**Background**

Spraying contractors treat fields that are too wet, steep or tall for a tractor. They need an agricultural spraying drone, run from batteries, that carries a full load of mix, travels folded on a trailer and is repaired by their own mechanics. The maker is a machine shop that also bends sheet metal and moulds plastics. It lays up no composites, and can't mould solid sections of 10 mm or more.

**Goals**

- Carry 149 L of mix, taken as 149 kg.
- Spray at least 35 L/min, with a drop size that can be changed in flight.
- Hover for 5 minutes with a full tank, and still have a fifth of the charge left.
- Land under control after losing one motor, once the tank is empty.
- Fold and unfold by hand, by one person without tools. It must refuse to start while any folding part that carries lift is unlocked.
- Sense obstacles ahead and all round.

**Constraints**

- Volume: 300 a year.
- Mass with batteries and an empty tank: 108.5 kg at most.
- Ready to fly, blades turning: within 4.4 × 4.4 m. Folded: within 1.7 × 1.7 m, and 1.3 m high.
- Power comes from the contractors' own battery packs: 66.6 V, 38 Ah, 16 kg, 343 × 164 × 326 mm high. They drop in from above onto a 600 A socket. Each end has an upright groove 17 mm wide and 8 mm deep, 55 mm off its middle, and a sprung latch.
- A hard landing on level ground with a full tank loads the aircraft to 2.5 g.
- It works in sun, dust and pesticide mist, and is hosed down daily.

---

## What has to be lifted

The brief's masses give 108.5 + 149 = 257.5 kg. My own pieces add up to about 124 kg dry, an estimate still to be weighed, so I size everything for 273 kg.

- Hover: 273 × 9.81 = 2,678 N.
- Hard landing: 2,678 × 2.5 / 2 = 3,350 N on each skid.
- Tank at 2.5 g: (149 + 10) × 9.81 × 2.5 = 3,900 N, with 10 kg for the tank and its fittings.

## Eight rotors on four arms

| Layout within 4.4 m | For | Against |
|---|---|---|
| Four single rotors, 2.1 m | least power | one lost motor loses the aircraft |
| Eight rotors on eight arms, 1.29 m | survives a lost motor, about the same power as pairs | eight hinges to fold and lock |
| **Eight rotors in four coaxial pairs, 1.69 m** | survives a lost motor, four hinges | lower rotors work in the upper ones' wash |

The pairs win. On average each rotor lifts 2,678 / 8 = 335 N. I estimate 28 N m at 1,450 rpm for that, against 30 N m rated and 48 N m peak. The full tank's centre lies 147 mm behind the rotors' middle, which adds 149 × 9.81 × 0.147 / 2.261 / 4 = 24 N to each rear rotor, so these run right at their rating. Lift follows torque, so full thrust is 48 / 28 = 1.7 times the weight, or 1,150 N a pair. Arms and blades are sized for that and its 1,900 rpm, though the controllers stop at 1,750 rpm to keep clear of flutter. An empty aircraft needs 124 × 9.81 / 4 = 304 N an arm, which one rotor can give: 335 × 1.46 = 489 N at 1,750 rpm.

The motors drive directly. A reducer would add oil and wear for a speed that a 42-pole motor reaches alone. Each shaft runs in two sealed 6004 bearings, and the hub is screwed to the bell, so the shaft carries no drive torque.

## Two packs

Eight rotors take 8 × 28 N m × 152 rad/s = 34 kW, about 570 A with losses. Two packs give 76 Ah × 0.8 / 570 A = 6.4 minutes. One would give little more than half that. They stand between the side beams, near the middle.

## Arms that fold sideways

Folding downwards fails: hinge to rotor is 832 mm and the motor's shield adds 78, which is more than the arm's height of 866 mm. So the arms swing about upright pins, the rear pair outside the front pair. Lift then bends the hinge across its pin and doesn't try to fold it.

At full thrust the hinge sees 1,150 N × 0.832 m, or about 955 N m. Taken over the 36 mm from the top of the butt ring to mid-height, that is 26.5 kN, or about 13 kN each for the pin on one side and the latch on the other. A threaded collar could be left half tight unseen. A lever draws a hardened cam behind an 8 mm pin and goes 1.8° past centre. A sprung catch holds the lever, and a switch sees only a catch that has sprung home and blocks arming.

The latch cam and its M6 bolt are the hinge's thinnest links. 13.3 kN / 2 over 20 mm² of the bolt's thread is about 330 MPa at full thrust, and A4-80 yields at about 350 MPa in shear. So this is a 12.9 bolt, which yields at about 620 MPa in shear, zinc flake coated like the hinge pin. The cam's waist bends by 6.65 kN × 19 mm = 126 N m. A 10.4 mm waist, with 97 mm³, would see 1,300 MPa, close to the yield of hardened 420. So the cam is 18 mm thick with a 12.4 mm waist, whose 176 mm³ see about 720 MPa. The waist's 0.5 mm fillets, the lever's preload and fatigue have still to be worked out before release.

The tubes are 63 × 2 mm carbon. The worst section is at the rear socket's mouth: 1,150 × 1.172 / 5,666 mm³ = 238 MPa at full thrust, which the tube's supplier has to confirm. Four M8 hold each socket; the lower two see 1,480 / (0.074 × 2) = 10 kN each.

## Blades too thick to mould

The blades are up to 12 mm thick, to stay clear of flutter. The shop can't mould that solid, so each is an upper and a lower half with skins of about 3.8 mm, bonded along the camber. At 1,900 rpm a blade of about 0.375 kg, its mass taken at 0.4 m, pulls 0.375 × 0.4 × 199² = 5.9 kN. Over the eye's 199 mm² that is 30 MPa. The hole's notch, fatigue, creep, heat and damp come on top; eye and bond must be worked out for them before release.

## Tank, spray and drop size

Fixed nozzles tie drop size to pressure, so I use four spinning discs with speed control. They hang on two folding booms, about 90 and 220 mm from the rear rotors' axes in plan, where the wash carries the spray down. Two pumps of 21 L/min feed them. At 10 L/min a disc needs 0.167 kg/s × 0.035² × 712 rad/s = 0.145 N m at 6,800 rpm, against 0.15 rated. The full 15,000 rpm, and the finest drops, come only at low flow.

The tank hangs on four load cells, which also weigh the mix. The rear two are rated for 300 kg each, which covers the whole 3,900 N.

## Legs

Each bent 35 × 2 mm tube leans out to the skid. Half a skid's load on a front leg is 1,675 N, which bends it sideways at the brace by 1,675 × 0.142 = 238 N m, or 147 MPa, against a yield of about 240. The brace holds 1,675 × 0.192 / 0.199 = 1.6 kN. With a full tank the rear legs take more than half, and all legs also bend fore and aft; that is still to be worked out, then tested.

## Pieces and how they are made

| Pieces | Material | Process | What it asks of the shape |
|---|---|---|---|
| Beams, corner blocks, hinge forks and sleeves, motor mounts | 6061-T6 | sawn from extruded profile, milled, drilled | one constant section |
| Arm sockets; blade hubs | 7075-T6 | turned and milled; milled | round blank; flat bar |
| Arm and boom tubes | carbon fibre | bought, drilled in a jig | straight and round |
| Motor bases and bells, 2,400 each a year | A380 | die-cast, then turned | draft, even walls |
| Blades, spray head shells, leg clamps | PA6-GF30 | injection moulded | thin walls, draft |
| Nose shell | ASA | injection moulded | drafted openings, one slide |
| Deck, battery tray, straps | 5052-H32 | laser and brake | one thickness, straight bends |
| Landing frames | 6061-T6 | tube bent in T4, then aged | one 70 mm bend radius |
| Tank | HDPE | rotationally moulded | large radii, openings cut later |
| Latch cams | 420 stainless | turned, hardened | round, bored off centre |

Motors' active parts, bearings, pumps, valves, spray motors, load cells, sensors, plugs and fasteners are bought. Radars look ahead and all round, with a camera and LiDAR below the front one.

## Current and hoses

The packs feed two copper bars under the avionics deck. From there a 16 mm² pair runs inside the arm to each of eight controllers, at 570 / 8 = 71 A in hover. Loose turns in the arm give up 140 mm of lead as it folds. Delivery hoses follow the booms and loop round their hinges.

## Assembly and service

1. Screw the frame up square, ream beams and corner blocks together, and dowel them.
2. Fit the battery tray, deck and power box.
3. Fit sockets, root tubes and forks, then the bonded arms, latches, controllers and motors.
4. Close the nose, hang the tank, and fit legs and booms.
5. Drop in the packs.

Controllers unplug, blades come off with the hub's clamp plate, and packs lift out. Arm tubes are bonded in, so a broken one means a new arm; the contractors' mechanics have to try that change.

## Check against the brief

The blade locks, their sensors and the lighter fittings named below are not yet in the model that follows. It can't be released without the blade locks, their sensors and a passed whirl test, nor above 108.5 kg unless the buyer accepts it.

| Target | Verdict |
|---|---|
| 149 L | the tank holds 149 L only when full to its roof; to be measured, and the tank enlarged if it falls short |
| 35 L/min | pumps rated for 42 L/min; flow through hoses and valves to be tested |
| Drop size changed in flight | by disc speed; range to be tested |
| 5 minutes with a fifth left | 6.4 minutes worked out; to be tested |
| Landing with one motor lost | lift is enough; control to be tested |
| Folding by hand | no tools needed; the push into the cradles' clips is to be tested |
| Start interlock | met for the arms: the switch reaches 1 mm, and a catch is 0.6 mm away when home, 2.6 mm when pressed; **missed** for the blades, which have no lock or switch. Each blade needs a sprung lock, and each rotor a sensor that blocks arming until both its locks are home; how to read them on a turning hub has to be worked out |
| Sensing obstacles | sensors fitted; to be tested |
| 300 a year | processes chosen for it; not costed |
| 108.5 kg | **missed**: about 124 kg. The aluminium fittings must be lightened and their strength worked out again; would the buyer accept any excess that they can't give up? |
| 4.4 × 4.4 m | met: 3.94 × 3.95 m |
| Folded 1.7 × 1.7 × 1.3 m | met: about 1.5 × 1.4 × 1.16 m |
| Given packs | two, on 16 mm guides; the tray leaves only 1 mm over their 343 mm, so its bending tolerance has to be worked out |
| 2.5 g landing | load cells and the front legs' sideways bending worked out; the other leg loads not yet |
| Sun, dust, mist and hosing | sealed plugs at the controllers, coated boards; sealed windings for the open motors and sunproof plastics have to be specified; to be tested |

Weak spots, all still open:

- The rear motors hover at their rating on an estimate; their torque and heat have to be measured with a full tank. Heavier stators would add to the excess mass. Aluminium fittings are a large part of it.
- Blade flutter is estimated at 2,100 rpm, only a tenth above the 1,900 rpm that the motors could reach. Aircraft usually keep a fifth, so the controllers stop at 2,100 / 1.2 = 1,750 rpm, and a whirl test must first show the blades free of flutter up to 2,100 rpm. The cap cuts full thrust to (1,750 / 1,450)² = 1.46 times the weight; control with a full tank is to be tested at that.
- The controllers' 160 A peak and their cooling are unproven and have to be measured.
- The motor feeds have no fuses of their own and rely on those in the packs, as on other multirotors: one that blew in flight would stop a rotor, which a full aircraft may not survive. Whether the packs' fuses blow before a shorted 16 mm² lead burns has to be checked, and the leads thickened if they don't. There is no wired stop button, only the remote and the packs' switches; a risk assessment must settle whether to add one.

design.py (build123d, millimetres) builds the pieces and their assembly, and ends with product, the parts list, where each made piece names the folder of its shop programs. Its other words: bodies: what moves as one, the first standing still; joins: how the copies of a body hold; joints: a tree, each at 0 in the pose drawn; stops: copies that meet at the end of a range; springs: their two ends; cables: drawn only; order: each copy with the way it comes from, and how far; show: about six seconds of the product at work; carries: the load of its use; yearly: how many are made in a year; spec: the ratings, loads, sizes and flows of such a product; drives: what moves each axis; tools: tool points with their payload; balances: it walks, flies, swims or balances; tolerances: datums, sizes and fits that matter, by piece. Part 1 of 5:

FILE: design.py
"""Heavy coaxial spraying drone: four folding arms, eight rotors, a 149 L tank and a four-head boom."""
from collections import defaultdict
from contextlib import contextmanager
from functools import cache
from math import acos, asin, atan2, cos, degrees, hypot, radians, sin, tan

from build123d import *


# Centre frame. The nose points to -y; x is the drone's left.
ARM_Z, ARM_ANGLE = 866, 44
CORNER_X, CORNER_Y = 196, {-1: -338, 1: 238}          # middles of the faces that carry the arms, front and rear
CORNER_FACE, CORNER_WALL, CORNER_BORE = 58, 16, 48
BEAM_W, BEAM_H, BEAM_WEB, BEAM_BACK, BEAM_FLANGE = 30, 90, 3.5, 2, 7  # walls
SIDE_X, SIDE_SETBACK, CROSS_OUT, CROSS_SETBACK = 193, 72, 27, 60
TONGUE_L, TONGUE_T, TONGUE_H, TONGUE_HOLES, TONGUE_HOLE_Z, TONGUE_DOWEL = 66, 9, 74, (11, 33, 55), 27, 10  # four dowels carry 900 N m into each beam, and four M8 clamp it
FRAME_LOW, FRAME_TOP = ARM_Z - BEAM_H / 2, ARM_Z + BEAM_H / 2
SIDE_Y = (CORNER_Y[-1] + CORNER_Y[1]) / 2
SIDE_L, CROSS_L = CORNER_Y[1] - CORNER_Y[-1] - 2 * SIDE_SETBACK, 2 * (CORNER_X - CROSS_SETBACK)
TRAY_SCREWS, LEG_BOLTS, DECK_EAR, DECK_SCREW_X = (-120, 0, 120), (-150, -50, 50, 150), 200, 60

# Arms. Their tubes are roll-wrapped carbon fibre, bonded and then cross-drilled in a jig that sets the rotors' axes
TUBE_D, TUBE_WALL, TUBE_SEAT, SEAT_RAW, LEAD_IN, CROSS_FIT = 63, 2, 63.3, 61.5, 1, 6.1
REACH, OUTER_ARM = {-1: 1136, 1: 1290}, 832           # corner to rotor axis; hinge pin to rotor axis
SOCKET_L, SOCKET_FLANGE_D, SOCKET_FLANGE_T, SOCKET_D, COLLAR_D, COLLAR_AT, SOCKET_RIB, SOCKET_BLEND = 118, 124, 8, 79, 92, 88, 8, 6
SOCKET_SCREW, SOCKET_BOLT_AT, SOCKET_DOWEL, SOCKET_DOWEL_X = (46, 29), 24, 6, 51   # the cross bolt lies where the tube no longer bends
TUBE_START, TUBE_PAST, LEAD_HOLE, LEAD_HOLE_AT = 18, 20, 24, 90

# Arm hinge: origin on the pin, x along the arm, folding toward +y.
HINGE_OFFSET, RING_R, BUTT, FOLD = 42, 36, -20, 135
EAR_R, EAR_OUT, TONGUE_HALF, EAR_PLAY, PIN_D, BUSH_D, BUSH_L = 15, 40, 25, 0.3, 16, 18, 15
FORK_END, FORK_BOLT, ROOT_END, SLEEVE_END, SLEEVE_BOLT = -168, -152, -38, 162, 146
TONGUE_BACK, TONGUE_IN, STOP_FACE = 14, 9, (14, 32)   # the flat that ends the fold, from the pin
SWITCH_Z, SWITCH_D, SWITCH_L, SWITCH_GAP, SWITCH_LEAD_X = 3.7, 4, 22, 0.6, 134   # in the keeper, it sees only a catch that has sprung home
LATCH_Y, PIVOT_X, CATCH_X, CATCH_Y = -88, -40, 94, -85
PIVOT_D, CATCH_D, CATCH_WAIST, CATCH_SHOULDER, CATCH_TRAVEL = 8, 10, 6, -1.4, 12.5
HOOK_D, HOOK_L, HOOK_WALL, HOOK_REACH, OVER_CENTRE = 8, 28, 2.5, 26.5, 1.8   # the lever's cam draws this pin home, and goes past centre
CAM_D, CAM_WAIST, CAM_BLEND, CAM_THROW, TOMMY_D, TOMMY_Z = 18, 12.4, 0.5, 0.8, 3, 21   # turned on its bolt, the cam sets the latch's grip and takes up wear
HOOK_X, HOOK_Y = PIVOT_X + HOOK_REACH * cos(radians(OVER_CENTRE)), LATCH_Y - HOOK_REACH * sin(radians(OVER_CENTRE))
LOCK_X = HOOK_X + (((CAM_D + HOOK_D) / 2) ** 2 - (LATCH_Y - HOOK_Y) ** 2) ** 0.5
KEEPER_Y, KEEPER_NOSE, KEEPER_RAMP, KEEPER_END = -98.5, 1, 30, 112           # its ramps push the catch down as the lever shuts
BUFFER_X, BUFFER_Z, BUFFER_D, BUFFER_L = 107, 13, 10, 23                     # rubber buffers behind the lever's two screws
LEVER_IN, LEVER_OUT, LEVER_WEB_Y, LEVER_WEB, LEVER_LIP, LEVER_TAIL, LEVER_END = 28, 32, -99, 3, -70, 15, 114
RIB_HALF, LUG_IN, LUG_OUT = 6.5, 17.5, 27.5
BUTTON_L, BUTTON_W, BUTTON_H, BUTTON_Z, BUTTON_SEAT, CATCH_TOP, BUTTON_WELL = 62, 36, 17, 49.5, 55.5, 62, 64.2
SPRING_D, SPRING_WIRE = 13.6, 1.1                     # 9 N at rest, 26 N pressed
RING_SIDE = -HINGE_OFFSET - RING_R
LEVER_SWING = degrees(atan2(LATCH_Y - LEVER_WEB_Y, LEVER_TAIL) + asin((RING_SIDE - LATCH_Y) / hypot(LEVER_TAIL, LATCH_Y - LEVER_WEB_Y)))

# Motor mount and speed controllers.
MOUNT_HALF, MOUNT_FLAT, MOUNT_LOW, MOUNT_TOP, MOUNT_WALL, MOUNT_LEAN = 60, 38, -64, 80, 2.5, 1
MOTOR_SCREW, MOUNT_DOWEL_X, MOUNT_LEADS, MOUNT_WINDOWS, LEAD_WALL = 27, 10.5, (56, -47), (54, -38), 5
CRADLE_L, CRADLE_EAR, CRADLE_SCREW, CRADLE_CENTRE, CRADLE_R, CRADLE_REACH, CRADLE_WALL = 68, 63.5, 57, 63, 37, 98, 2
LINER_T, LINER_MOUTH, STOW_ANGLE = 12, 60, {"front": 134.7, "rear": 133.3}   # the folded arms clip into each other's cradles
ESC_AT, ESC_L, ESC_W, ESC_H, ESC_WALL, ESC_EAR, ESC_SCREW = -210, 170, 38, 82, 1.8, 49, 45
ESC_FINS, ESC_FIN_H, ESC_PAD, ESC_PORT, ESC_CAP = 8, 6, 50, (5, 36), 12
SADDLE_L, SADDLE_W = 50, 71
MOUNT_COLLAR, MOUNT_COLLAR_AT, MOUNT_COLLAR_HOLE = (70, 3.3, 50), -111, 28   # diameter, wall, length
BOARD_T, ESC_BOARD, BRIDGE_PITCH, PHASE_X = 1.6, (169, 77), 23.5, 23
PASTE_T, PASTE_X, PASTE_W = 2, (-14, 48), 70       # gap filler, between the board under its bridges and the finned wall
ESC_BOARD_Y = ESC_W - ESC_WALL - PASTE_T
ESC_WIRES = {"VBAT": (78.5, 0, 5.8), "GND": (78.5, -13, 5.8), **{phase: (PHASE_X, (k - 1) * BRIDGE_PITCH - 1, 4.6) for k, phase in enumerate("UVW")}}   # x, y, hole
ESC_PLUG = (79, -27)
ESC_SOCKETS, PLUG_FOOT, PLUG_SHOULDER, PLUG_TOP = {"Supply": (20, -6, 18, 32), "Phase": (20, 24, 20, 22)}, 5, 15, 32   # on the cap: x, y, width, height

# Motor
BASE_D, BASE_FLOOR, BASE_RIM, TOWER_D, TOWER_TOP, BASE_VENT_R, BASE_VENT = 140, 5, 12, 50, 62, 41, 20
BASE_INLETS, BASE_INLET_R, BASE_INLET = 12, 58, 14
BEARING_BORE, BEARING_D, BEARING_W, BEARING_Z, SPACER_D = 20, 42, 12, (6, 50), 24   # 6004: the first is located, the second floats on a wave washer
RACE_D, BALL_D = 27, 6.35
CIRCLIP_GROOVE, CIRCLIP_SLOT, CIRCLIP_T, WAVE = 44.5, 1.85, 1.75, (41.6, 35, 0.5, 2)   # DIN 472; the washer's outside, inside, sheet and working height
SHAFT_TOP, SHAFT_GAP, SHAFT_THREAD, SHAFT_BORE = 71.5, 0.5, 16, (13, 41)   # the shaft ends short of the bell, so that its screw clamps the inner rings
STATOR_D, STATOR_Z, STATOR_H, STATOR_TEETH = 132, 22, 36, 36
MAGNET_D, MAGNET_BORE, MAGNET_Z, MAGNET_H, POLES = 142, 133, 21, 38, 42
BELL_D, BELL_LOW, BELL_TOP, BELL_ROOF, BELL_BOSS, BELL_VENT_R, BELL_VENTS = 147, 14, 76, 3, 68, 52, 8
FAN_TOP, FAN_R, FAN_VANE, SPIGOT_TOP = 81, (11.5, 70), 2.6, 85   # vanes carry the shield, and throw the stator's air out under its rim
SPIGOT_WELL, SPIGOT_FLOOR = 14, 77                    # for the head of the shaft's screw
SHIELD_D, SHIELD_T, HUB_T, HUB_BOSS_D, HUB_END_D, HUB_BORE, HUB_SCREW, CLAMP_T = 156, 1.2, 10.5, 58, 36, 22, 16, 5

# Propeller. Rows: distance from the pivot, chord, leading edge, pitch, thickness.
PIVOT_R, EYE_D, EYE_BORE, EYE_T, SHIM_T, BLADE_RISE, BLADE_EDGE = 55, 34, 16.2, 12, 0.5, 45, 1.8
PIVOT_HOLE, PIVOT_BORE, PIVOT_SEAT, PINCH, WASHER = 16, 10.2, 2, 0.08, (20, 10.5, 2)   # the bolt clamps a sleeve that hub and clamp both locate; the jaw pinches the washers
BLADE_FOLD, BLADE_STOW = 127.4, (4, 9)   # how far a blade folds, and how it lies clear of the other arm
# The blade is thick enough not to flutter at 1900 rpm
BLADE_NECK, GATE_PAD, EYE_GROOVE = 50, (0.3, 5.2), (2.4, 1.8)
BLADE_SKIN, BOND, HOLLOW_FROM, HOLLOW_RUN_IN = 3.8, 0.1, 18, 80   # too thick for one shot, it is two moulded halves bonded along the camber, each with its own eye
HOLLOW = ((0, 0), (0.07, 0), (0.13, 0.8), (0.22, 1), (0.36, 0.75), (0.5, 0), (0.75, 0), (1, 0))   # along the chord
FULLNESS = ((0, 0), (0.06, 0.7), (0.22, 1), (0.5, 0.63), (0.8, 0.15), (1, 0))   # along the chord
BLADE = [(9, 27, 13.5, 0, 11), (18, 27.8, 13.9, 0, 11.1), (28, 29, 14.5, 0, 11.2), (50, 35, 16, 4, 11.6), (80, 58, 20, 13, 12), (115, 84, 25, 18.5, 12), (155, 96, 28, 22.5, 12),
         (220, 95, 30, 21.5, 11.6), (320, 89, 30, 18, 10.4), (450, 78, 28, 15, 8.4), (580, 66, 24, 12.5, 6.4), (690, 54, 19, 11, 4.8), (755, 45, 14, 10, 3.6), (790, 34, 6, 10, 2.8)]
HUB_Z = FAN_TOP + SHIELD_T
JAW = EYE_T + 2 * SHIM_T - PINCH
PIVOT_SLEEVE = (PIVOT_HOLE - 0.04, PIVOT_BORE, PIVOT_SEAT + JAW + CLAMP_T)
ARMS = {"front left": (1, -1, 341, 243), "front right": (-1, -1, 193, 219),   # side, end, and how the upper and lower blades point
        "rear left": (1, 1, 298, 268), "rear right": (-1, 1, 263, 149)}

# Nose shell: each facet is a point on it and its outward direction, for the left half.
NOSE_WALL, NOSE_BACK, NOSE_EDGE, HUMP_FOOT, PANE_T = 3, -196, 12, 920, 1.5
FACE, CHEEK = ((0, -582, 920), (0, -1, -0.15)), ((95, -582, 920), (0.7, -0.7, -0.11))
JAW_FACE, CHIN = ((0, -562, 786), (0, -0.68, -0.73)), ((0, -514, 741), (0, -0.21, -1))
BROW, SHOULDER, CROWN = ((0, -582, 920), (0, -0.33, 1)), ((0, -380, 984), (0, -0.02, 1)), ((0, -400, 1026), (0, -0.02, 1))
FLANK, UNDER_FLANK = ((226, -430, 880), (1, -0.03, 0)), ((226, -420, 822), (0.8, -0.1, -0.6))
NOSE_FACETS = [FACE, CHEEK, JAW_FACE, CHIN, SHOULDER, FLANK, BROW, ((160, -516, 920), (0.45, -0.5, 0.74)),
               ((226, -420, 944), (0.65, -0.05, 0.76)), ((95, -562, 786), (0.5, -0.55, -0.67)), ((66, -514, 741), (0.38, -0.25, -0.89)), UNDER_FLANK]
HUMP_FACETS = [CROWN, ((0, -566, 926), (0, -0.68, 1)), ((88, -400, 1026), (0.7, -0.1, 0.7)), ((70, -500, 971), (0.5, -0.5, 0.7))]
NOSE_OPENING = [(-180, 941), (-400, 929), (-442, 912), (-446, 825), (-385, 795), (-382, 660), (-180, 660)]  # y, z; its upper edge rises by 3 degrees, for the mould's shut-off
RADAR_WINDOW, CAMERA_WINDOW, LIDAR_WINDOW = (106, 86, 863), (46, 32, 764), (60, 62, -432)    # width, height, middle
VENTS = ([(104, 907, 2), (150, 907, 8), (163, 893, 6), (163, 881, 2), (122, 881, 7), (122, 862, 7), (148, 862, 8), (160, 850, 6), (160, 839, 2), (104, 839, 6)],
         [(104, 823, 2), (148, 823, 8), (160, 812, 6), (160, 802, 2), (114, 802, 8), (104, 812, 6)])
MASK_SEAM, SEAM_W, SEAM_DEPTH, JAW_HOLE = (206, 826, 914), 1.5, 1.2, (116, 784, 6)   # half width, foot, top; x, z, diameter
MAST_Y, MAST_D, MAST_H, ANTENNA_AT, ANTENNA_D, ANTENNA_H, WHIP_L = -345, 100, 135, (165, -348), 36, 74, 270

# Avionics deck, power box and battery bay
DECK_T, DECK_BACK, BULKHEAD_H, TAB_FROM, TAB_TO, TAB_H, TAB_SCREWS = 2.5, -197, 132, 176, 206, 66, (22, 52)
DECK_Z = FRAME_LOW - DECK_T
AVIONICS = {"Flight controller": ((0, -300), (96, 70, 30)), "RTK radio": ((-108, -296), (70, 66, 24)), "CAN hub": ((108, -296), (70, 66, 18)),
            "Front radar": ((0, -534), (100, 40, 84))}
UNIT_SCREW, VISION_Y, DECK_LEADS = 20, -460, (64, -213)
SINK_W, SINK_Y, SINK_BACK, SINK_BASE, SINK_LOW, SINK_FIN, SINK_PITCH, SINK_PORT = 284, -231, DECK_BACK + 2 * DECK_T, 4, 650, 22, 20, (132, -213)
BOX_T, BOX_LIP, BOX_WINDOW, DECK_SLOT = 1.5, 28, (60, 22), (112, 22)
BOX_TOP, BOX_LAND, BOX_SCREWS, LINER_SHEET = 834, 8, (690, 790), 0.5   # the back wall closes on foam against the sink and the bulkhead
POWER_BOARD, POWER_HOLES, POWER_Z, STANDOFF_H, BOX_WINDOW_X, BOX_WINDOW_Y = (110, 72), (50, 31), 694, 8, 78, -210
POWER_WIRES = {"VBAT": (21, -27, 2.8), "GND": (-28, -27, 2.8), "FEED": (-22, 27, 2.8), "RETURN": (-32, 27, 2.8)}
POWER_PLUGS = {"sensors": (36, -24), "flight controller": (-48, -14), "spray CAN": (-48, 16)}
BAR_SIZE, BAR_Z, BAR_POSTS, POST_H, POST_STUD = (248, 24, 4), {1: 796, -1: 741}, 115, 12, 6   # 1 is plus, -1 minus
BAR_LUGS, PACK_LUGS, PACK_DROP, BOARD_LUGS = (30, 50, 70, 90, -40, -60, -80, -100), {1: (12, -12), -1: (85, -85)}, {1: 0, -1: 24}, {1: (12, 125), -1: (-85, 90)}
LUGS = {"Arm lug": (5.3, 12, 3, 8.5, 26), "Pack lug": (6.4, 20, 4, 14, 37), "Board lug": (6.4, 11, 0.8, 4.5, 18)}   # hole, palm's width and thickness, barrel, reach
TRAY_T, TRAY_X, TRAY_Y, TRAY_L, TRAY_Z, TRAY_BEVEL = 2, 174, -15, 346, 597, 8
TRAY_WINDOWS, DOUBLER_BOLT = ((-65, 70), (75, 100)), 60  # the front stays stiff, for the load cells
PACK, PACK_Y, PACK_LATCH_Z, SOCKET_DROP, VOLTS = (343, 164, 326), (-100, 70), 280, 15, 66.6
PACK_LATCH, SOCKET_BLADES, SOCKET_HORNS = 4, 12, ((-54, 9), (54, 6))   # the horns find the pack before the blades do, and only one way round
GUIDE_Y, GUIDE_W, GUIDE_T, GUIDE_Z, GUIDE_POINT, GUIDE_SCREWS = -55, 16, 8, (625, 895), 30, (640, 750, 850)   # off the pack's middle, the guides also key it

# Landing frames: (y, z) of each bend, in a plane that leans in from the skid to the side beam.
LEG_D, LEG_WALL, LEG_BEND, LEG_TOP, SKID_X = 35, 2, 70, 784, 385
SKID_Z = LEG_D / 2
LEG_PATH = [(-72, LEG_TOP), (-286, LEG_TOP), (-446, 505), (-552, SKID_Z), (-282, SKID_Z), (-180, 100), (56, 100), (176, SKID_Z), (520, SKID_Z), (204, LEG_TOP), (-28, LEG_TOP)]
RAIL_L, RAIL_W, BRACE_D, BRACE_WALL, BRACE_Z, BRACE_SHORT, LAMP_Z, CLIP_Z = 380, 36, 25, 1.5, 585, 26, 390, (655, 305)
TEE_WALL, TEE_GAP, TEE_LEG, TEE_IN, TEE_OUT, TEE_BOSS = 3.5, 0.3, 52, 72, 58, 13
TEE_BLEND, TEE_DRAFT = 1.8, 3.5                       # the core shuts on the cavity at the drafted ends of the saddles
KEY_X, KEY_HOLE, KEY_SEAT = 42, 5.1, 16.5             # cross bolts key the braces and the booms' forks in their clamps
SADDLE_WASHER, LAMP_STUD = (20, 3.5), 30              # spreads a screw's head over the tube
TIE_W, LEG_BUNDLE, BOOM_BUNDLE, BOOM_TIES = 7.6, 12, 22, (200, 490)

TANK_WALL, TANK_HALF, TANK_LOW, TANK_DECK, TANK_TOP, KEEL_Z, TANK_EDGE, TANK_FRONT = 3.5, 305, 240, 548, 789, 312, 26, 187
SLOPE = ((-275, 385), (-125, TANK_LOW))
TANK_SIDE = [(-275, TANK_DECK, 70), (*SLOPE[0], 40), (*SLOPE[1], 40), (-20, TANK_LOW, 80), (392, 364, 8), (402, KEEL_Z, 30), (498, KEEL_Z, 30), (508, 430, 40),
             (580, 565, 60), (580, TANK_TOP, 50), (TANK_FRONT, TANK_TOP, 40), (TANK_FRONT, TANK_DECK, 20)]
TANK_FACETS = [((TANK_HALF, 0, 0), (1, 0, 0)), ((TANK_HALF, -236, 0), (0.72, -0.7, 0)), ((TANK_HALF, 0, 380), (0.88, 0, -0.47)),
               ((292, 535, 590), (0.87, 0.28, -0.41)), ((TANK_HALF, 510, 0), (0.72, 0.7, 0))]
WAIST = [(140, -420), (-34, -40, 50), (-34, 45, 40), (140, 210)]     # round the rear leg: outward, rearward
BOSS_D, BOSS_H, SUMP_Y, FILLER_Y, FILLER_D, METER_AT = 30, 12, -70, 445, 150, (158, 450)
FILLER_BORE, SUMP_BORE, DRAIN_BORE, DRAIN_PORT = 90, 25, 8, (30, 13)
DRAINS = [((60, 450, KEEL_Z), -1), ((112, SUMP_Y, TANK_LOW), 1)]     # a hose empties the keel into the sump, clear of the pump's port as that is screwed in
BRACKET_T, BRACKET_W, BRACKET_X, BRACKET_Z = 6, 124, (-50, 0, 50), (730, 675)  # the tank hangs by its upright wall, on six bosses in shear
SENSOR_SIDE, METER_PORT, METER_OUTLETS, PUMP_PORT = -0.25, (42, 32), (-7, 7), (0, 54, 31)
METER_H = 48
HANGER_Y, HANGER_L, HANGER, STRAP_T, STRAP_W, STRAP_Z, STRAP_BOLTS, ACCESS = -205, 624, (30, 20, 2), 3, 40, 490, (272, 300), 12
CELL, CELL_X, CELL_HOLES, CELL_REACH, DOUBLER_T = (24, 100, 20), 150, (-8, 8), 76, 4
REAR_CELL_W, REAR_CELL_X = 32, 38                     # two rear cells, on four screws each, take a full tank at 3 g
SPRAY_BOX, SPRAY_WALL, SPRAY_TAPER, SPRAY_SCREW, SPRAY_PLATE_T = (340, 150, 58), 2.5, 14, (181, 55), 2
GASKET_T, GASKET_GAP, SPRAY_STITCH = 3, 2, (60, 82)                  # pads under the cover's screws squeeze the foam by a third
SPRAY_LEADS, SPRAY_FEED_X, SPRAY_PORT, SPRAY_PORT_Z = (-33, 0, 33), -110, 16, 22
SPRAY_BOARD, SPRAY_HOLES, PUMP_Z, PUMP_SEAT = (170, 90), (80, 40), -66, 38
SPRAY_WIRES, SPRAY_CAN = {"VBAT": (-54, 37, 2.8), "GND": (-63, 37, 2.8)}, (-43, 38)
SPRAY_PLUGS = {"PUMP": (68, -26), "BOOM": (68, -2), "LAMP": (68, 21), "METERS": (78, -25), "CELL": (78, 24)}   # on each side
FEED_PLUG, FEED_PLUG_AT, FEED_PLUG_WAY = (22, 11, 40), (-160, -288, 400), (62, -4, -46)

# Boom and spray heads. The booms' tubes are carbon fibre.
BOOM_Z, BOOM_PIN_OUT, BOOM_SWEEP, BOOM_RISE, BOOM_FOLD = 220, 100, 40, 7, 124
KNUCKLE_D, KNUCKLE_R, KNUCKLE_HALF, KNUCKLE_SLOT, KNUCKLE_STOP, KNUCKLE_BORE = 56, 24, 18, 20, 15.5, 10.1
TONGUE_R, STOP_D, FRICTION_T = 23, 8, 1.5
DISC_SPRING, DISC_SET = (20, 10.2, 1.1), 0.12          # DIN 2093 A: two nested at each end of the bolt, their cone pressed down from 0.45, give 3 kN
BOOM_SLEEVE_D, BOOM_SLEEVE_L, BOOM_HOLLOW, BOOM_START, BOOM_END = 50, 135, 38, 60, 880
SHELL_HALF, SHELL_WALL, SHELL_EDGE, SHELL_GAP, SHELL_FLOOR, SHELL_RIB, SHELL_RIB_ROOT, SHELL_LEAD, PEG_HOLE = 29, 2.5, 3.8, 0.2, 6.3, 1.5, 1, -17.5, 4
HEADS = {"Outer": dict(at=985, peg=-135, saddle=(-24, 45), seat=-55, valve=(-98, -43), screws=[(-165, 24), (-50, 18), (-52, -30), (-118, -29), (-77, -29), (18, -20)],
                       side=[(-205, -24, 5), (-205, 20, 5), (-158, 42, 30), (-42, 44, 30), (36, -10, 24), (36, -55, 5), (-64, -55, 8), (-74, -43, 6), (-124, -43, 12), (-150, -24, 12)]),
         "Inner": dict(at=762, peg=-74, saddle=(-28, 25), seat=-98, valve=(-96, -84), screws=[(-74, 25), (-74, -28), (-42, -72), (-104, -66), (18, -64)],
                       side=[(-100, 42, 10), (-48, 42, 10), (-48, -36, 12), (18, -40, 24), (36, -64, 20), (36, -98, 5), (-60, -98, 8), (-72, -84, 6), (-128, -84, 8), (-100, -30, 20)])}
SPIN_D, SPIN_TOP, SPIN_FACE, SPIN_SCREW, SHROUD_D, FLARE_D, FLARE_Z, FEED_Z = 40, 16, -42, 12, 62, 82, -70, -52
SPIN_COLLAR, SHROUD_BLEND = (3.8, 9.6), 1.2
DISC_D, DISC_Z, DISC_HUB_TOP, DISC_VANES, VALVE_NECK, NIPPLE_D = 70, -79, -67, 18, 16, 8

# Standard fasteners: head or flats, and height.
CAP = {3: (5.5, 3), 4: (7, 4), 5: (8.5, 5), 6: (10, 6), 8: (13, 8), 10: (16, 10)}
BUTTON = {4: (7.6, 2.2), 5: (9.5, 2.75), 6: (10.5, 3.3), 8: (14, 4.4), 10: (17.5, 5.5)}
NUTS = {5: (8, 4.7, 6.2), 6: (10, 5.2, 7), 8: (13, 6.8, 9.2), 10: (16, 8.4, 11.4), 12: (18, 10.8, 14.4)}
PITCH = {3: 0.5, 4: 0.7, 5: 0.8, 6: 1, 8: 1.25, 10: 1.5, 12: 1.75, 20: 2.5, 32: 2, FILLER_D: 6}
TIGHT = 0.03     # a dowel's hole is reamed this much under size
THIN_NUTS = {12: (18, 6, 6), 20: (30, 10, 10)}
CLEAR = {3: 3.4, 4: 4.5, 5: 5.5, 6: 6.6, 8: 9, 10: 10.5}

UP = (Align.CENTER, Align.CENTER, Align.MIN)
CUT, KEEP = Mode.SUBTRACT, Mode.INTERSECT
X, Y, Z = Vector(1, 0, 0), Vector(0, 1, 0), Vector(0, 0, 1)
BOTH = (-1, 1)
FOUR = [(a, b) for a in BOTH for b in BOTH]


# ---- Features ----

def outline(corners, on=Plane.XY):
    """A polygon; a third number rounds that corner."""
    points = [Vector(*c[:2]) for c in corners]
    if sum(a.cross(b).Z for a, b in zip(points, points[1:] + points[:1])) < 0:
        return outline(corners[::-1], on)
    runs = []
    for k, (corner, at) in enumerate(zip(corners, points)):
        back, ahead = (points[k - 1] - at).normalized(), (points[(k + 1) % len(points)] - at).normalized()
        half, r = radians(back.get_angle(ahead)) / 2, sum(corner[2:])
        runs.append([at + back * r / tan(half), at + (back + ahead).normalized() * r * (1 / sin(half) - 1), at + ahead * r / tan(half)] if r else [at])
    with BuildSketch(on) as sketch:
        with BuildLine():
            for run, following in zip(runs, runs[1:] + runs[:1]):
                if len(run) > 1:
                    ThreePointArc(*run)
                Line(run[-1], following[0])
        make_face()
    return sketch.sketch


def span(x0, x1, y0, y1, mode=Mode.ADD):
    with Locations(((x0 + x1) / 2, (y0 + y1) / 2)):
        Rectangle(abs(x1 - x0), abs(y1 - y0), mode=mode)


def disc(x, y, d, mode=Mode.ADD):
    with Locations((x, y)):
        Circle(d / 2, mode=mode)


def block(x0, x1, y0, y1, z0, z1, mode=Mode.ADD):
    with Locations(((x0 + x1) / 2, (y0 + y1) / 2, (z0 + z1) / 2)):
        Box(abs(x1 - x0), abs(y1 - y0), abs(z1 - z0), mode=mode)


def rod(at, way, d, length, mode=Mode.ADD):
    with Locations(Plane(at, z_dir=way)):
        Cylinder(d / 2, length, align=UP, mode=mode)


def bore(at, way, d, depth):
    rod(at, way, d, depth, CUT)


def cross_hole(at, way, d, reach=60):
    bore(Vector(at) - way * reach, way, d, 2 * reach)


def tapped(at, way, d, depth):
    """A blind thread, with the tap drill three pitches deeper."""
    bore(at, way, d, depth)
    bore(at, way, round(d - PITCH[d] + 0.01, 1), depth + 3 * PITCH[d])


def lead_in(at, way, d):
    """Chamfers the mouth of a bore."""
    with Locations(Plane(at, z_dir=way)):
        Cone(d / 2 + LEAD_IN, d / 2, LEAD_IN, align=UP, mode=CUT)


def blend(part, r):
    """Rounds the sharp inside corners of the part so far."""
    def hollow(edge):
        at, faces = edge.position_at(0.5), [face for face in part.faces() if edge in face.edges()]
        a, b = faces[0].normal_at(at), faces[-1].normal_at(at)
        return a.get_angle(b) > 20 and part.part.is_inside(at + (a - b).normalized() * 0.1)
    fillet(part.edges().filter_by(hollow), r)


def turn(profile, mode=Mode.ADD):
    """Revolves (radius, z) corners about z."""
    revolve(outline(profile, Plane.XZ), Axis.Z, mode=mode)


def polar(r, angle, centre=(0, 0)):
    return centre[0] + r * cos(radians(angle)), centre[1] + r * sin(radians(angle))


def trim(facets, inset=0):
    """Cuts the part back to each facet and to its mirror image."""
    for (x, y, z), (a, b, c) in facets:
        for side in BOTH if a else (1,):
            split(bisect_by=Plane((side * x, y, z), z_dir=(side * a, b, c)).offset(-inset), keep=Keep.BOTTOM)


def facet(which, inset=0, side=1):
    """A facet as a plane that looks outward, its x level."""
    (x, y, z), (a, b, c) = which
    normal = Vector(side * a, b, c)
    return Plane((side * x, y, z), x_dir=Z.cross(normal), z_dir=normal).offset(-inset)


def meet(plane, start, way):
    """Where a line passes through a plane."""
    start = Vector(start)
    return start + way * ((plane.origin - start).dot(plane.z_dir) / way.dot(plane.z_dir))


def past_bend(start, end, angle, t):
    """The plane of a flange that leaves to the left of an edge; the inner radius is one thickness."""
    edge = Plane((*start, 0), x_dir=(end[0] - start[0], end[1] - start[1], 0), z_dir=Z).location
    centre = 2 * t if angle > 0 else -t
    return edge, centre, edge * Pos(0, 0, centre) * Rot(angle, 0, 0) * Pos(0, 0, -centre)


def fold(panel, t, at=Location()):
    """Sheet metal: a panel is a sketch and its flanges, each (start, end, angle, panel)."""
    sketch, flanges = panel
    extrude(at * sketch, t)
    for start, end, angle, flange in flanges:
        edge, centre, beyond = past_bend(start, end, angle, t)
        length = hypot(end[0] - start[0], end[1] - start[1])
        root = outline([(0, 0), (length, 0), (length, t), (0, t)], Plane.XZ)
        hinge = Plane(at * edge * Pos(0, 0, centre))
        revolve(at * edge * root, Axis(hinge.origin, hinge.x_dir * (1 if angle > 0 else -1)), abs(angle))
        fold(flange, t, at * beyond)


def sheet(panel, t):
    with BuildPart() as part:
        fold(panel, t)
    return part.part


def plate(x0, x1, y0, y1, holes=(), windows=(), flanges=()):
    """A rectangular panel with holes (x, y, d) and windows (x, y, width, height, radius)."""
    with BuildSketch() as sketch:
        span(x0, x1, y0, y1)
        for x, y, d in holes:
            disc(x, y, d, CUT)
        for x, y, w, h, r in windows:
            with Locations((x, y)):
                RectangleRounded(w, h, r, mode=CUT)
    return sketch.sketch, list(flanges)


def tube(d, wall, length, holes=()):
    """A tube along x from 0, with cross holes (x, direction, d)."""
    with BuildPart() as part:
        rod((0, 0, 0), X, d, length)
        bore((0, 0, 0), X, d - 2 * wall, length)
        for x, way, size in holes:
            cross_hole((x, 0, 0), way, size)
    return part.part


def mirrored(piece, plane):
    with BuildPart() as part:
        mirror(piece, plane)
    return part.part


# ---- Centre frame ----

def beam_section():
    with BuildSketch() as sketch:
        RectangleRounded(BEAM_W, BEAM_H, 2)
        with Locations(((BEAM_BACK - BEAM_WEB) / 2, 0)):
            RectangleRounded(BEAM_W - BEAM_WEB - BEAM_BACK, BEAM_H - 2 * BEAM_FLANGE, 0.4, mode=CUT)
    return sketch.sketch


def tongue_holes(dowels):
    """Along a tongue and up it: dowels at the pattern's corners, and screws between them."""
    near, middle, far = TONGUE_HOLES
    if dowels:
        return [(along, level * TONGUE_HOLE_Z) for along in (near, far) for level in BOTH]
    return [(near, 0), (far, 0), (middle, -TONGUE_HOLE_Z), (middle, TONGUE_HOLE_Z)]


def web_holes(length, dowels):
    return [(end * (length / 2 - along), BEAM_W / 2, up) for end in BOTH for along, up in tongue_holes(dowels)]


def beam(length, above, below):
    """Along x, its outer web toward +y, with M6 threads in its flanges."""
    with BuildPart() as part:
        extrude(Plane.YZ * beam_section(), length / 2, both=True)
        for dowels, d in ((False, CLEAR[8]), (True, TONGUE_DOWEL - TIGHT)):
            for at in web_holes(length, dowels):
                bore(at, -Y, d, BEAM_WEB)
        for spots, level in ((above, 1), (below, -1)):
            for x, y in spots:
                bore((x, y, level * BEAM_H / 2), -level * Z, 6, BEAM_FLANGE)
    return part.part


def make_side_beam():
    return beam(SIDE_L, [(x, 0) for x in TRAY_SCREWS], [(x, 0) for x in (*LEG_BOLTS, -DECK_EAR, DECK_EAR)])


def make_cross_beam():
    return beam(CROSS_L, [], [(s * DECK_SCREW_X, 0) for s in BOTH] + [(s * REAR_CELL_X + x, y) for s in BOTH for x in CELL_HOLES for y in CELL_HOLES])


ARM_WAY, ARM_ACROSS = Vector(*polar(1, ARM_ANGLE)), Vector(*polar(1, ARM_ANGLE + 90))
SIDE_WEB, CROSS_WEB = SIDE_X - CORNER_X + BEAM_W / 2 - BEAM_WEB, CROSS_OUT + BEAM_W / 2 - BEAM_WEB


def corner_section():
    a, b = polar(CORNER_FACE, ARM_ANGLE - 90), polar(CORNER_FACE, ARM_ANGLE + 90)
    back = Plane(-CORNER_WALL * ARM_WAY, z_dir=ARM_WAY)
    cross_in, side_in = CROSS_WEB - TONGUE_T, SIDE_WEB - TONGUE_T
    cross_tip, side_tip = -CROSS_SETBACK - TONGUE_L, -SIDE_SETBACK - TONGUE_L
    return outline([(*a, 2), b, (-CROSS_SETBACK, b[1]), (-CROSS_SETBACK, CROSS_WEB), (cross_tip, CROSS_WEB, 1.5), (cross_tip, cross_in, 1.5),
                    (meet(back, (0, cross_in, 0), X).X, cross_in, 8), (side_in, meet(back, (side_in, 0, 0), Y).Y, 8), (side_in, side_tip, 1.5), (SIDE_WEB, side_tip, 1.5),
                    (SIDE_WEB, -SIDE_SETBACK), (SIDE_WEB + BEAM_WEB, -SIDE_SETBACK)])


def make_corner_block():
    with BuildPart() as part:
        extrude(corner_section(), BEAM_H / 2, both=True)
        for level in BOTH:
            block(-200, -CROSS_SETBACK, 0, 60, level * TONGUE_H / 2, level * BEAM_H, CUT)
            block(-20, 20, -200, -SIDE_SETBACK, level * TONGUE_H / 2, level * BEAM_H, CUT)
        for dowels, d in ((False, 8), (True, TONGUE_DOWEL - TIGHT)):
            for along, up in tongue_holes(dowels):
                bore((-CROSS_SETBACK - along, CROSS_WEB, up), -Y, d, TONGUE_T)
                bore((SIDE_WEB, -SIDE_SETBACK - along, up), -X, d, TONGUE_T)
        for side in BOTH:
            bore(ARM_ACROSS * side * SOCKET_DOWEL_X, -ARM_WAY, SOCKET_DOWEL - TIGHT, 10)
        for side, level in FOUR:
            tapped(ARM_ACROSS * side * SOCKET_SCREW[0] + Z * level * SOCKET_SCREW[1], -ARM_WAY, 8, 20)
        bore((0, 0, 0), -ARM_WAY, CORNER_BORE, 25)
    return part.part


def socket_profile():
    relief, collar, seat = SOCKET_D / 2 - 2.5, COLLAR_D / 2, TUBE_SEAT / 2
    return [(CORNER_BORE / 2, 0), (SOCKET_FLANGE_D / 2 - 1, 0), (SOCKET_FLANGE_D / 2, 1), (SOCKET_FLANGE_D / 2, SOCKET_FLANGE_T - 1), (SOCKET_FLANGE_D / 2 - 1, SOCKET_FLANGE_T),
            (collar, SOCKET_FLANGE_T), (collar, SOCKET_L - 6), (collar - 8, SOCKET_L), (seat + LEAD_IN, SOCKET_L), (seat, SOCKET_L - LEAD_IN),
            (seat, COLLAR_AT), (relief, COLLAR_AT), (relief, 32), (seat, 32), (seat, SOCKET_FLANGE_T), (CORNER_BORE / 2, SOCKET_FLANGE_T)]


def socket_blank():
    with BuildPart() as part:
        turn(socket_profile())
    return part.part


def socket_waist():
    """What is taken out on one side of the two ribs, between flange and collar."""
    with BuildPart() as part:
        with BuildSketch(Plane.XY.offset(SOCKET_FLANGE_T)) as section:
            span(-COLLAR_D, COLLAR_D, SOCKET_RIB / 2, COLLAR_D)
            Circle(SOCKET_D / 2, mode=CUT)
            fillet(section.vertices().filter_by(lambda v: abs(v.X) < SOCKET_D), SOCKET_BLEND)
        extrude(amount=COLLAR_AT - SOCKET_FLANGE_T)
        fillet([edge for end in part.faces().filter_by(Plane.XY) for edge in end.edges() if edge.center().Y < SOCKET_D and abs(edge.center().X) < SOCKET_D], SOCKET_BLEND - 0.05)
    return part.part


def make_arm_socket():
    with BuildPart() as part:
        add(socket_blank())
        add([socket_waist(), Rot(0, 0, 180) * socket_waist()], mode=CUT)
        for side in BOTH:
            bore((side * SOCKET_DOWEL_X, 0, 0), Z, SOCKET_DOWEL + TIGHT, SOCKET_FLANGE_T)
        for side, level in FOUR:
            bore((side * SOCKET_SCREW[0], level * SOCKET_SCREW[1], 0), Z, CLEAR[8], SOCKET_FLANGE_T)
        cross_hole((0, 0, SOCKET_BOLT_AT), Y, CROSS_FIT)
    return part.part


def root_length(end):
    return REACH[end] - OUTER_ARM + ROOT_END - SOCKET_FLANGE_T


def root_tube(end):
    bolts = (SOCKET_BOLT_AT - SOCKET_FLANGE_T, root_length(end) - ROOT_END + FORK_BOLT)
    return tube(TUBE_D, TUBE_WALL, root_length(end), [(x, Z, CROSS_FIT) for x in bolts])


def make_front_root_tube():
    return root_tube(-1)


def make_rear_root_tube():
    return root_tube(1)


ARM_TUBE_L = OUTER_ARM - TUBE_START + TUBE_PAST


def make_arm_tube():
    rotor = OUTER_ARM - TUBE_START
    with BuildPart() as part:
        add(tube(TUBE_D, TUBE_WALL, ARM_TUBE_L, [(SLEEVE_BOLT - TUBE_START, Z, CROSS_FIT), (SWITCH_LEAD_X - TUBE_START, Y, SWITCH_D), (rotor - LEAD_HOLE_AT, Y, LEAD_HOLE)]))
        bore((rotor + MOUNT_DOWEL_X - TUBE_D / 2 * tan(radians(MOUNT_LEAN)), 0, TUBE_D / 2), -Z, 5.1, 6)
    return part.part


# ---- Arm hinge and latch ----

def tube_seat(mouth, floor, butt):
    """Bored to a shoulder that stops the tube; the far edge is broken for the leads."""
    way = X if floor > mouth else -X
    bore((mouth, -HINGE_OFFSET, 0), way, TUBE_SEAT, abs(floor - mouth))
    lead_in((mouth, -HINGE_OFFSET, 0), way, TUBE_SEAT)
    lead_in((butt, -HINGE_OFFSET, 0), -way, SEAT_RAW)


def fork_section():
    with BuildSketch() as sketch:
        disc(-HINGE_OFFSET, 0, 2 * RING_R)
        for level in BOTH:
            span(-HINGE_OFFSET - 10, EAR_R + 1, level * (TONGUE_HALF + EAR_PLAY), level * (EAR_OUT + 0.5))
            span(LEVER_WEB_Y - 1, -HINGE_OFFSET - 10, level * LUG_IN, level * LUG_OUT)
        disc(-HINGE_OFFSET, 0, SEAT_RAW, CUT)
    return sketch.sketch


def make_hinge_fork():
    inner, slot = RING_R - HINGE_OFFSET, TONGUE_HALF + EAR_PLAY
    with BuildPart() as part:
        extrude(Plane.YZ.offset(FORK_END) * fork_section(), EAR_R - FORK_END)
        # In plan: the ears taper back into the ring, and the latch lugs stand out of it; they stop the shut lever.
        extrude(outline([(FORK_END, inner), (FORK_END, RING_SIDE), (PIVOT_X - 7.5, RING_SIDE, 6.5), (PIVOT_X - 7.5, LATCH_Y - 7, 7), (PIVOT_X + 10, LEVER_WEB_Y, 6),
                         (BUTT, LEVER_WEB_Y, 1), (BUTT, -EAR_R), (EAR_R, -EAR_R, EAR_R - 0.1), (EAR_R, EAR_R, EAR_R - 0.1), (BUTT, EAR_R, 40),
                         (FORK_BOLT, inner, 40)]), 60, both=True, mode=KEEP)
        block(BUTT, 40, -40, 40, -slot, slot, CUT)
        for level in BOTH:
            extrude(outline([(40, level * EAR_OUT), (BUTT - 15, level * EAR_OUT, 60), (FORK_BOLT + 20, level * RING_R, 60), (FORK_END - 5, level * RING_R),
                             (FORK_END - 5, level * 60), (40, level * 60)], Plane.XZ), 120, both=True, mode=CUT)
        cross_hole((0, 0, 0), Z, PIN_D)
        cross_hole((PIVOT_X, LATCH_Y, 0), Z, PIVOT_D + TIGHT)
        cross_hole((FORK_BOLT, -HINGE_OFFSET, 0), Z, CROSS_FIT)
        tube_seat(FORK_END, ROOT_END, BUTT)
    return part.part


def sleeve_section():
    with BuildSketch() as sketch:
        disc(-HINGE_OFFSET, 0, 2 * RING_R)
        span(-HINGE_OFFSET - 7, -HINGE_OFFSET + 7, -RING_R, RING_R)
        for level in BOTH:
            span(-HINGE_OFFSET, STOP_FACE[1] - 4, level * TONGUE_IN, level * TONGUE_HALF)
        half = [(KEEPER_Y, KEEPER_NOSE), (KEEPER_Y + (RIB_HALF - KEEPER_NOSE) / tan(radians(KEEPER_RAMP)), RIB_HALF), (-HINGE_OFFSET, RIB_HALF)]
        add(outline(half + [(y, -z) for y, z in reversed(half)]))
        disc(-HINGE_OFFSET, 0, SEAT_RAW, CUT)
        fillet(sketch.vertices().filter_by(lambda v: abs(abs(v.Y) - TONGUE_IN) < 0.01 and v.X < 0), 0.8)
    return sketch.sketch


def make_hinge_sleeve():
    inner, hook = RING_R - HINGE_OFFSET, HOOK_D / 2 + HOOK_WALL
    landing = (RING_R ** 2 - TONGUE_IN ** 2) ** 0.5 - HINGE_OFFSET
    heel, toe = (polar(landing, 90 - FOLD, polar(along, 180 - FOLD)) for along in STOP_FACE)   # lies on the fork's ring when folded
    with BuildSketch() as plan:
        add(outline([(SLEEVE_END, inner), (90, inner, 40), (*toe, 5), (*heel, 8.5), (BUTT, TONGUE_BACK, TONGUE_BACK), (BUTT, HOOK_Y - hook, hook - 0.1),
                     (HOOK_X + hook, HOOK_Y - hook, hook - 0.1), (HOOK_X + hook, RING_SIDE, 5.3),
                     (CATCH_X - 28, RING_SIDE, 12), (CATCH_X - 14, KEEPER_Y, 3), (KEEPER_END, KEEPER_Y, 3), (KEEPER_END, RING_SIDE, 5.3), (SLEEVE_END, RING_SIDE)]))
        disc(CATCH_X, CATCH_Y, CATCH_D + 0.2, CUT)
        span(CATCH_X - CATCH_WAIST / 2 - 0.8, CATCH_X + CATCH_WAIST / 2 + 0.5, CATCH_Y, KEEPER_Y - 1, CUT)
    with BuildPart() as part:
        extrude(Plane.YZ.offset(BUTT) * sleeve_section(), SLEEVE_END - BUTT)
        extrude(plan.sketch, 60, both=True, mode=KEEP)
        cross_hole((0, 0, 0), Z, BUSH_D, TONGUE_HALF)
        cross_hole((SLEEVE_BOLT, -HINGE_OFFSET, 0), Z, CROSS_FIT)
        cross_hole((HOOK_X, HOOK_Y, 0), Z, HOOK_D - TIGHT, RIB_HALF)
        for level in BOTH:     # the switch takes the hole that lies lower
            bore((KEEPER_END, CATCH_Y, level * SWITCH_Z), -X, SWITCH_D + 0.1, KEEPER_END - CATCH_X)
        bore((SWITCH_LEAD_X, RING_SIDE, 0), Y, SWITCH_D, 8)
        tube_seat(SLEEVE_END, TUBE_START, BUTT)
    return part.part


def lever_section():
    back = LEVER_WEB_Y - LEVER_WEB
    return outline([(LEVER_LIP, LEVER_OUT), (back, LEVER_OUT, 4), (back, -LEVER_OUT, 4), (LEVER_LIP, -LEVER_OUT), (LEVER_LIP, -LEVER_IN),
                    (LEVER_WEB_Y, -LEVER_IN, 0.4), (LEVER_WEB_Y, LEVER_IN, 0.4), (LEVER_LIP, LEVER_IN)])


def make_latch_lever():
    tail, back = PIVOT_X - LEVER_TAIL, LEVER_WEB_Y - LEVER_WEB
    with BuildPart() as part:
        extrude(Plane.YZ.offset(tail) * lever_section(), LEVER_END - tail)
        extrude(outline([(tail, back), (tail, LEVER_WEB_Y), (PIVOT_X - 8, LATCH_Y + 10, 10), (LOCK_X, LEVER_LIP, 40), (50, LEVER_LIP, 60), (LEVER_END, LATCH_Y + 10, 10), (LEVER_END, back)]),
                60, both=True, mode=KEEP)
        for x, y, d in ((PIVOT_X, LATCH_Y, PIVOT_D - TIGHT), (LOCK_X, LATCH_Y + CAM_THROW, CROSS_FIT), (CATCH_X, CATCH_Y, CATCH_D + 0.1)):
            cross_hole((x, y, 0), Z, d)
        for level in BOTH:
            bore((BUFFER_X, back, level * BUFFER_Z), Y, CLEAR[4], LEVER_WEB)
    return part.part


def cam_profile():
    """Its waist clears the rib that carries the hook's pin."""
    half = [(CAM_WAIST / 2, RIB_HALF + 0.7, CAM_BLEND), (CAM_D / 2, RIB_HALF + 0.7), (CAM_D / 2, LEVER_IN), (0, LEVER_IN)]
    return half + [(r, -z, *blend) for r, z, *blend in reversed(half)]


def make_latch_cam():
    with BuildPart() as part:
        turn(cam_profile())
        cross_hole((0, CAM_THROW, 0), Z, CROSS_FIT)
        cross_hole((0, 0, TOMMY_Z), Y, TOMMY_D)
    return part.part


def catch_profile():
    """Pushed down, its waist lies level with the keeper's slot and frees the lever."""
    r, waist, top = CATCH_D / 2, CATCH_WAIST / 2, CATCH_TOP
    low, high = CATCH_SHOULDER, CATCH_TRAVEL + RIB_HALF + 1
    return [(0, -LEVER_OUT - 10), (6, -LEVER_OUT - 10), (7.5, -LEVER_OUT - 8.5), (7.5, -LEVER_OUT), (r, -LEVER_OUT), (r, low), (waist, low), (waist, high), (r, high), (r, top - 0.5), (r - 0.5, top), (0, top)]


def make_catch_bolt():
    with BuildPart() as part:
        turn(catch_profile())
        tapped((0, 0, CATCH_TOP), -Z, 4, 8)
    return part.part


@cache
def button_body():
    with BuildPart() as part:
        with BuildSketch(Plane.XY.offset(BUTTON_Z)):
            with Locations((0, BUTTON_L / 2 - 15)):
                RectangleRounded(BUTTON_W, BUTTON_L, 11)
        extrude(amount=BUTTON_H, taper=6)
        fillet(part.faces().sort_by(Axis.Z)[-1].edges(), 5)
    return part.part


def button_well():
    top = BUTTON_Z + BUTTON_H
    with BuildPart() as part:
        turn([(0, CATCH_TOP), (CLEAR[4] / 2, CATCH_TOP), (CLEAR[4] / 2, BUTTON_WELL), (4.1, BUTTON_WELL), (4.3, top), (0, top)])
    return part.part


def make_catch_button():
    roof, foot, seat = BUTTON_Z + BUTTON_H - 2.5, LEVER_OUT + CATCH_TRAVEL, CATCH_D / 2 + 0.1
    with BuildPart() as part:
        add(button_body())
        offset(amount=-2.5, openings=part.faces().sort_by(Axis.Z)[0])
        turn([(7.8, foot), (9.2, foot), (9.6, roof), (0, roof), (0, CATCH_TOP), (seat, CATCH_TOP), (seat + 0.1, BUTTON_SEAT), (7.6, BUTTON_SEAT)])   # guards the spring and ends the stroke
        add(button_well(), mode=CUT)
    return part.part


def make_catch_spring():
    with BuildPart() as part:
        rod((0, 0, 0), Z, SPRING_D, BUTTON_SEAT - LEVER_OUT)
        bore((0, 0, 0), Z, SPRING_D - 2 * SPRING_WIRE, BUTTON_SEAT - LEVER_OUT)
    return part.part

# ---- Motor mount and speed controllers ----

def mount_section():
    def octagon(half, flat, r):
        return outline([(a * u, b * v, r) for a, b, u, v in ((1, 1, half, flat), (1, 1, flat, half), (-1, 1, flat, half), (-1, 1, half, flat),
                                                             (-1, -1, half, flat), (-1, -1, flat, half), (1, -1, flat, half), (1, -1, half, flat))])
    with BuildSketch() as sketch:
        add(octagon(MOUNT_HALF, MOUNT_FLAT, 14))
        add(octagon(MOUNT_HALF - MOUNT_WALL, MOUNT_FLAT - 1, 11.5), mode=CUT)
        span(-MOUNT_HALF + 1, LEAD_WALL - MOUNT_HALF, -MOUNT_FLAT + 1, MOUNT_FLAT - 1)
        span(MOUNT_DOWEL_X - 1.5, MOUNT_DOWEL_X + 1.5, -MOUNT_HALF + 1, MOUNT_HALF - 1)
        disc(MOUNT_DOWEL_X, 0, 11)
        for side in BOTH:
            span(-6, MOUNT_DOWEL_X, side * (MOUNT_HALF - 6), side * (MOUNT_HALF - 1))
        for a, b in FOUR:
            disc(a * MOTOR_SCREW, b * MOTOR_SCREW, 12)
            add(outline([(a * (at + s), b * (at - s)) for at, s in ((MOTOR_SCREW, 0.9), (48, 0.9), (48, -0.9), (MOTOR_SCREW, -0.9))]))
    return sketch.sketch


TUBE_IN_MOUNT = Vector(cos(radians(MOUNT_LEAN)), 0, -sin(radians(MOUNT_LEAN)))


def make_motor_mount():
    with BuildPart() as part:
        extrude(Plane.XY.offset(MOUNT_LOW) * mount_section(), MOUNT_TOP - MOUNT_LOW)
        bore(TUBE_IN_MOUNT * TUBE_PAST, -TUBE_IN_MOUNT, TUBE_SEAT, 100)
        bore((MOUNT_DOWEL_X, 0, MOUNT_TOP), -Z, 5 - TIGHT, MOUNT_TOP)
        for a, b in FOUR:
            tapped((a * MOTOR_SCREW, b * MOTOR_SCREW, MOUNT_TOP), -Z, 6, 14)
            tapped((a * MOTOR_SCREW, b * MOTOR_SCREW, MOUNT_LOW), Z, 6, 14)
            bore((0, a * MOUNT_HALF, b * CRADLE_SCREW), -a * Y, 5, 6)
        for z in MOUNT_LEADS:
            bore((-MOUNT_HALF, 0, z), X, LEAD_HOLE, LEAD_WALL)
        with BuildSketch(Plane.YZ.offset(MOUNT_HALF)):
            with Locations(*[(0, z) for z in MOUNT_WINDOWS]):
                SlotOverall(60, 22)
        extrude(amount=-MOUNT_WALL, mode=CUT)
    return part.part


def make_mount_collar():
    """Doubles the tube round the holes for the leads."""
    return tube(*MOUNT_COLLAR, [(-LEAD_HOLE_AT - MOUNT_COLLAR_AT, Y, MOUNT_COLLAR_HOLE)])


def cradle_section():
    """Takes the other arm's tube when both are folded."""
    root, tip, bottom, solid = CRADLE_SCREW - 7, CRADLE_R + 3, CRADLE_CENTRE - CRADLE_R, CRADLE_CENTRE + 12
    lean, flare = (root - tip - 4) / (CRADLE_REACH - 3), (tip - CRADLE_R) / (CRADLE_REACH - CRADLE_CENTRE)
    with BuildSketch() as sketch:
        half = [(0, CRADLE_EAR), (3, CRADLE_EAR), (3, root, 1), (CRADLE_REACH, tip + 4, 1.5), (CRADLE_REACH, tip, 1.5), (CRADLE_CENTRE, CRADLE_R)]
        add(outline(half + [(x, -y, *r) for x, y, *r in reversed(half)]))
        disc(CRADLE_CENTRE, 0, 2 * CRADLE_R, CUT)
        with BuildSketch(mode=CUT) as hollow:
            inside = [(CRADLE_WALL, root - CRADLE_WALL), (solid, root - lean * (solid - 3) - CRADLE_WALL), (solid, CRADLE_R + flare * (solid - CRADLE_CENTRE) + CRADLE_WALL), (CRADLE_CENTRE, CRADLE_R + CRADLE_WALL)]
            add(outline(inside + [(x, -y) for x, y in reversed(inside)]))
            disc(CRADLE_CENTRE, 0, 2 * (CRADLE_R + CRADLE_WALL), CUT)
            span(0, bottom, -CRADLE_WALL / 2, CRADLE_WALL / 2, CUT)
            fillet(hollow.vertices().filter_by(lambda v: abs(v.X - CRADLE_CENTRE) > 1), 1.5)
    return sketch.sketch


def make_arm_cradle():
    with BuildPart() as part:
        extrude(cradle_section(), CRADLE_L / 2, both=True)
        for level in BOTH:
            bore((0, level * CRADLE_SCREW, 0), X, CLEAR[5], 3)
    return part.part


def liner_panel():
    """A rubber horseshoe whose mouth is narrower than the tube."""
    neck, flare = ((TUBE_D / 2) ** 2 - (LINER_MOUTH / 2) ** 2) ** 0.5, 3 / (CRADLE_REACH - CRADLE_CENTRE)
    with BuildSketch() as sketch:
        Circle(CRADLE_R)
        span(0, CRADLE_R, -CRADLE_R, CRADLE_R, CUT)
        for level in BOTH:
            add(outline([(0, 0), (neck, level * LINER_MOUTH / 2), (28, level * (CRADLE_R - 1)), (28, level * (CRADLE_R + 28 * flare)), (0, level * CRADLE_R)]))
        Circle(TUBE_D / 2 + 0.3, mode=CUT)
    return sketch.sketch, []


def make_cradle_liner():
    return sheet(liner_panel(), LINER_T)


def saddle_section():
    with BuildSketch() as sketch:
        Circle(SADDLE_W / 2 - 1)
        Rectangle(SADDLE_W, 40)
        for side, level in FOUR:
            span(side * (SADDLE_W / 2 - 3), side * SADDLE_W / 2, 0, level * ESC_EAR)
            span(side * (SADDLE_W / 2 - 8), side * SADDLE_W / 2, level * (ESC_SCREW - 4), level * ESC_EAR)
        Circle(SEAT_RAW / 2, mode=CUT)
    return sketch.sketch


def make_controller_saddle():
    with BuildPart() as part:
        extrude(Plane.YZ * saddle_section(), SADDLE_L / 2, both=True)
        cross_hole((0, 0, 0), X, TUBE_SEAT)
        lead_in((-SADDLE_L / 2, 0, 0), X, TUBE_SEAT)
        for side, level in FOUR:
            bore((0, side * SADDLE_W / 2, level * ESC_SCREW), -side * Y, 4, 8)
    return part.part


def case_section():
    half = ESC_H / 2
    with BuildSketch() as sketch:
        add(outline([(0, -half), (ESC_W, -half, 5), (ESC_W, half, 5), (0, half)]))
        span(0, 3, -ESC_EAR, ESC_EAR)
        with Locations((ESC_W + ESC_FIN_H / 2, 0)), GridLocations(0, 9, 1, ESC_FINS):
            Rectangle(ESC_FIN_H, 2)
        span(ESC_WALL, ESC_W - ESC_WALL, ESC_WALL - half, half - ESC_WALL, CUT)
        for level in BOTH:
            span(ESC_WALL, ESC_PORT[0] + 3, level * (ESC_PORT[1] - 3), level * (half - ESC_WALL))
            for y0, y1 in ((ESC_BOARD_Y - BOARD_T - 2, ESC_BOARD_Y - BOARD_T - 0.2), (ESC_BOARD_Y + 0.1, ESC_W - ESC_WALL)):   # the board's slot
                span(y0, y1, level * (half - ESC_WALL - 2), level * (half - ESC_WALL))
    return sketch.sketch


def make_controller_case():
    with BuildPart() as part:
        extrude(Plane.YZ * case_section(), ESC_L / 2, both=True)
        block(-ESC_L / 2, ESC_PAD - ESC_L / 2, ESC_W, ESC_W + ESC_FIN_H, -ESC_H, ESC_H, CUT)
        for end, level in FOUR:
            tapped((end * ESC_L / 2, ESC_PORT[0], level * ESC_PORT[1]), -end * X, 3, 9)
        for level in BOTH:
            bore((0, 0, level * ESC_SCREW), Y, CLEAR[4], 3)
    return part.part


@cache
def end_cover_body():
    with BuildPart() as part:
        with BuildSketch():
            with Locations((ESC_W / 2, 0)):
                RectangleRounded(ESC_W, ESC_H, 5)
        extrude(amount=ESC_CAP, taper=4)
        fillet(part.faces().sort_by(Axis.Z)[-1].edges(), 2.5)
    return part.part


def end_cover(windows):
    with BuildPart() as part:
        add(end_cover_body())
        offset(amount=-2, openings=part.faces().sort_by(Axis.Z)[0])
        with Locations(*[(ESC_PORT[0], level * ESC_PORT[1], 0) for level in BOTH]):
            Cone(3, 3.2, ESC_CAP - 2, align=UP)
            Cone(1.8, 1.7, ESC_CAP, align=UP, mode=CUT)
        for x, y, w, h in windows:
            with BuildSketch(Plane.XY.offset(ESC_CAP)):
                with Locations((x, y)):
                    RectangleRounded(w + 0.2, h + 0.2, 2.1)
            extrude(amount=-2, mode=CUT)
    return part.part


def make_lamp_lens():
    return end_cover([])


def make_controller_cap():
    return end_cover(ESC_SOCKETS.values())


def board(size, holes=None, wires=None):
    with BuildPart() as part:
        Box(*size, BOARD_T, align=UP)
        for a, b in FOUR if holes else ():
            cross_hole((a * holes[0], b * holes[1], 0), Z, 3.2)
        for x, y, d in (wires or {}).values():
            cross_hole((x, y, 0), Z, d)
    return part.part


def make_controller_board():
    return board(ESC_BOARD, wires=ESC_WIRES)
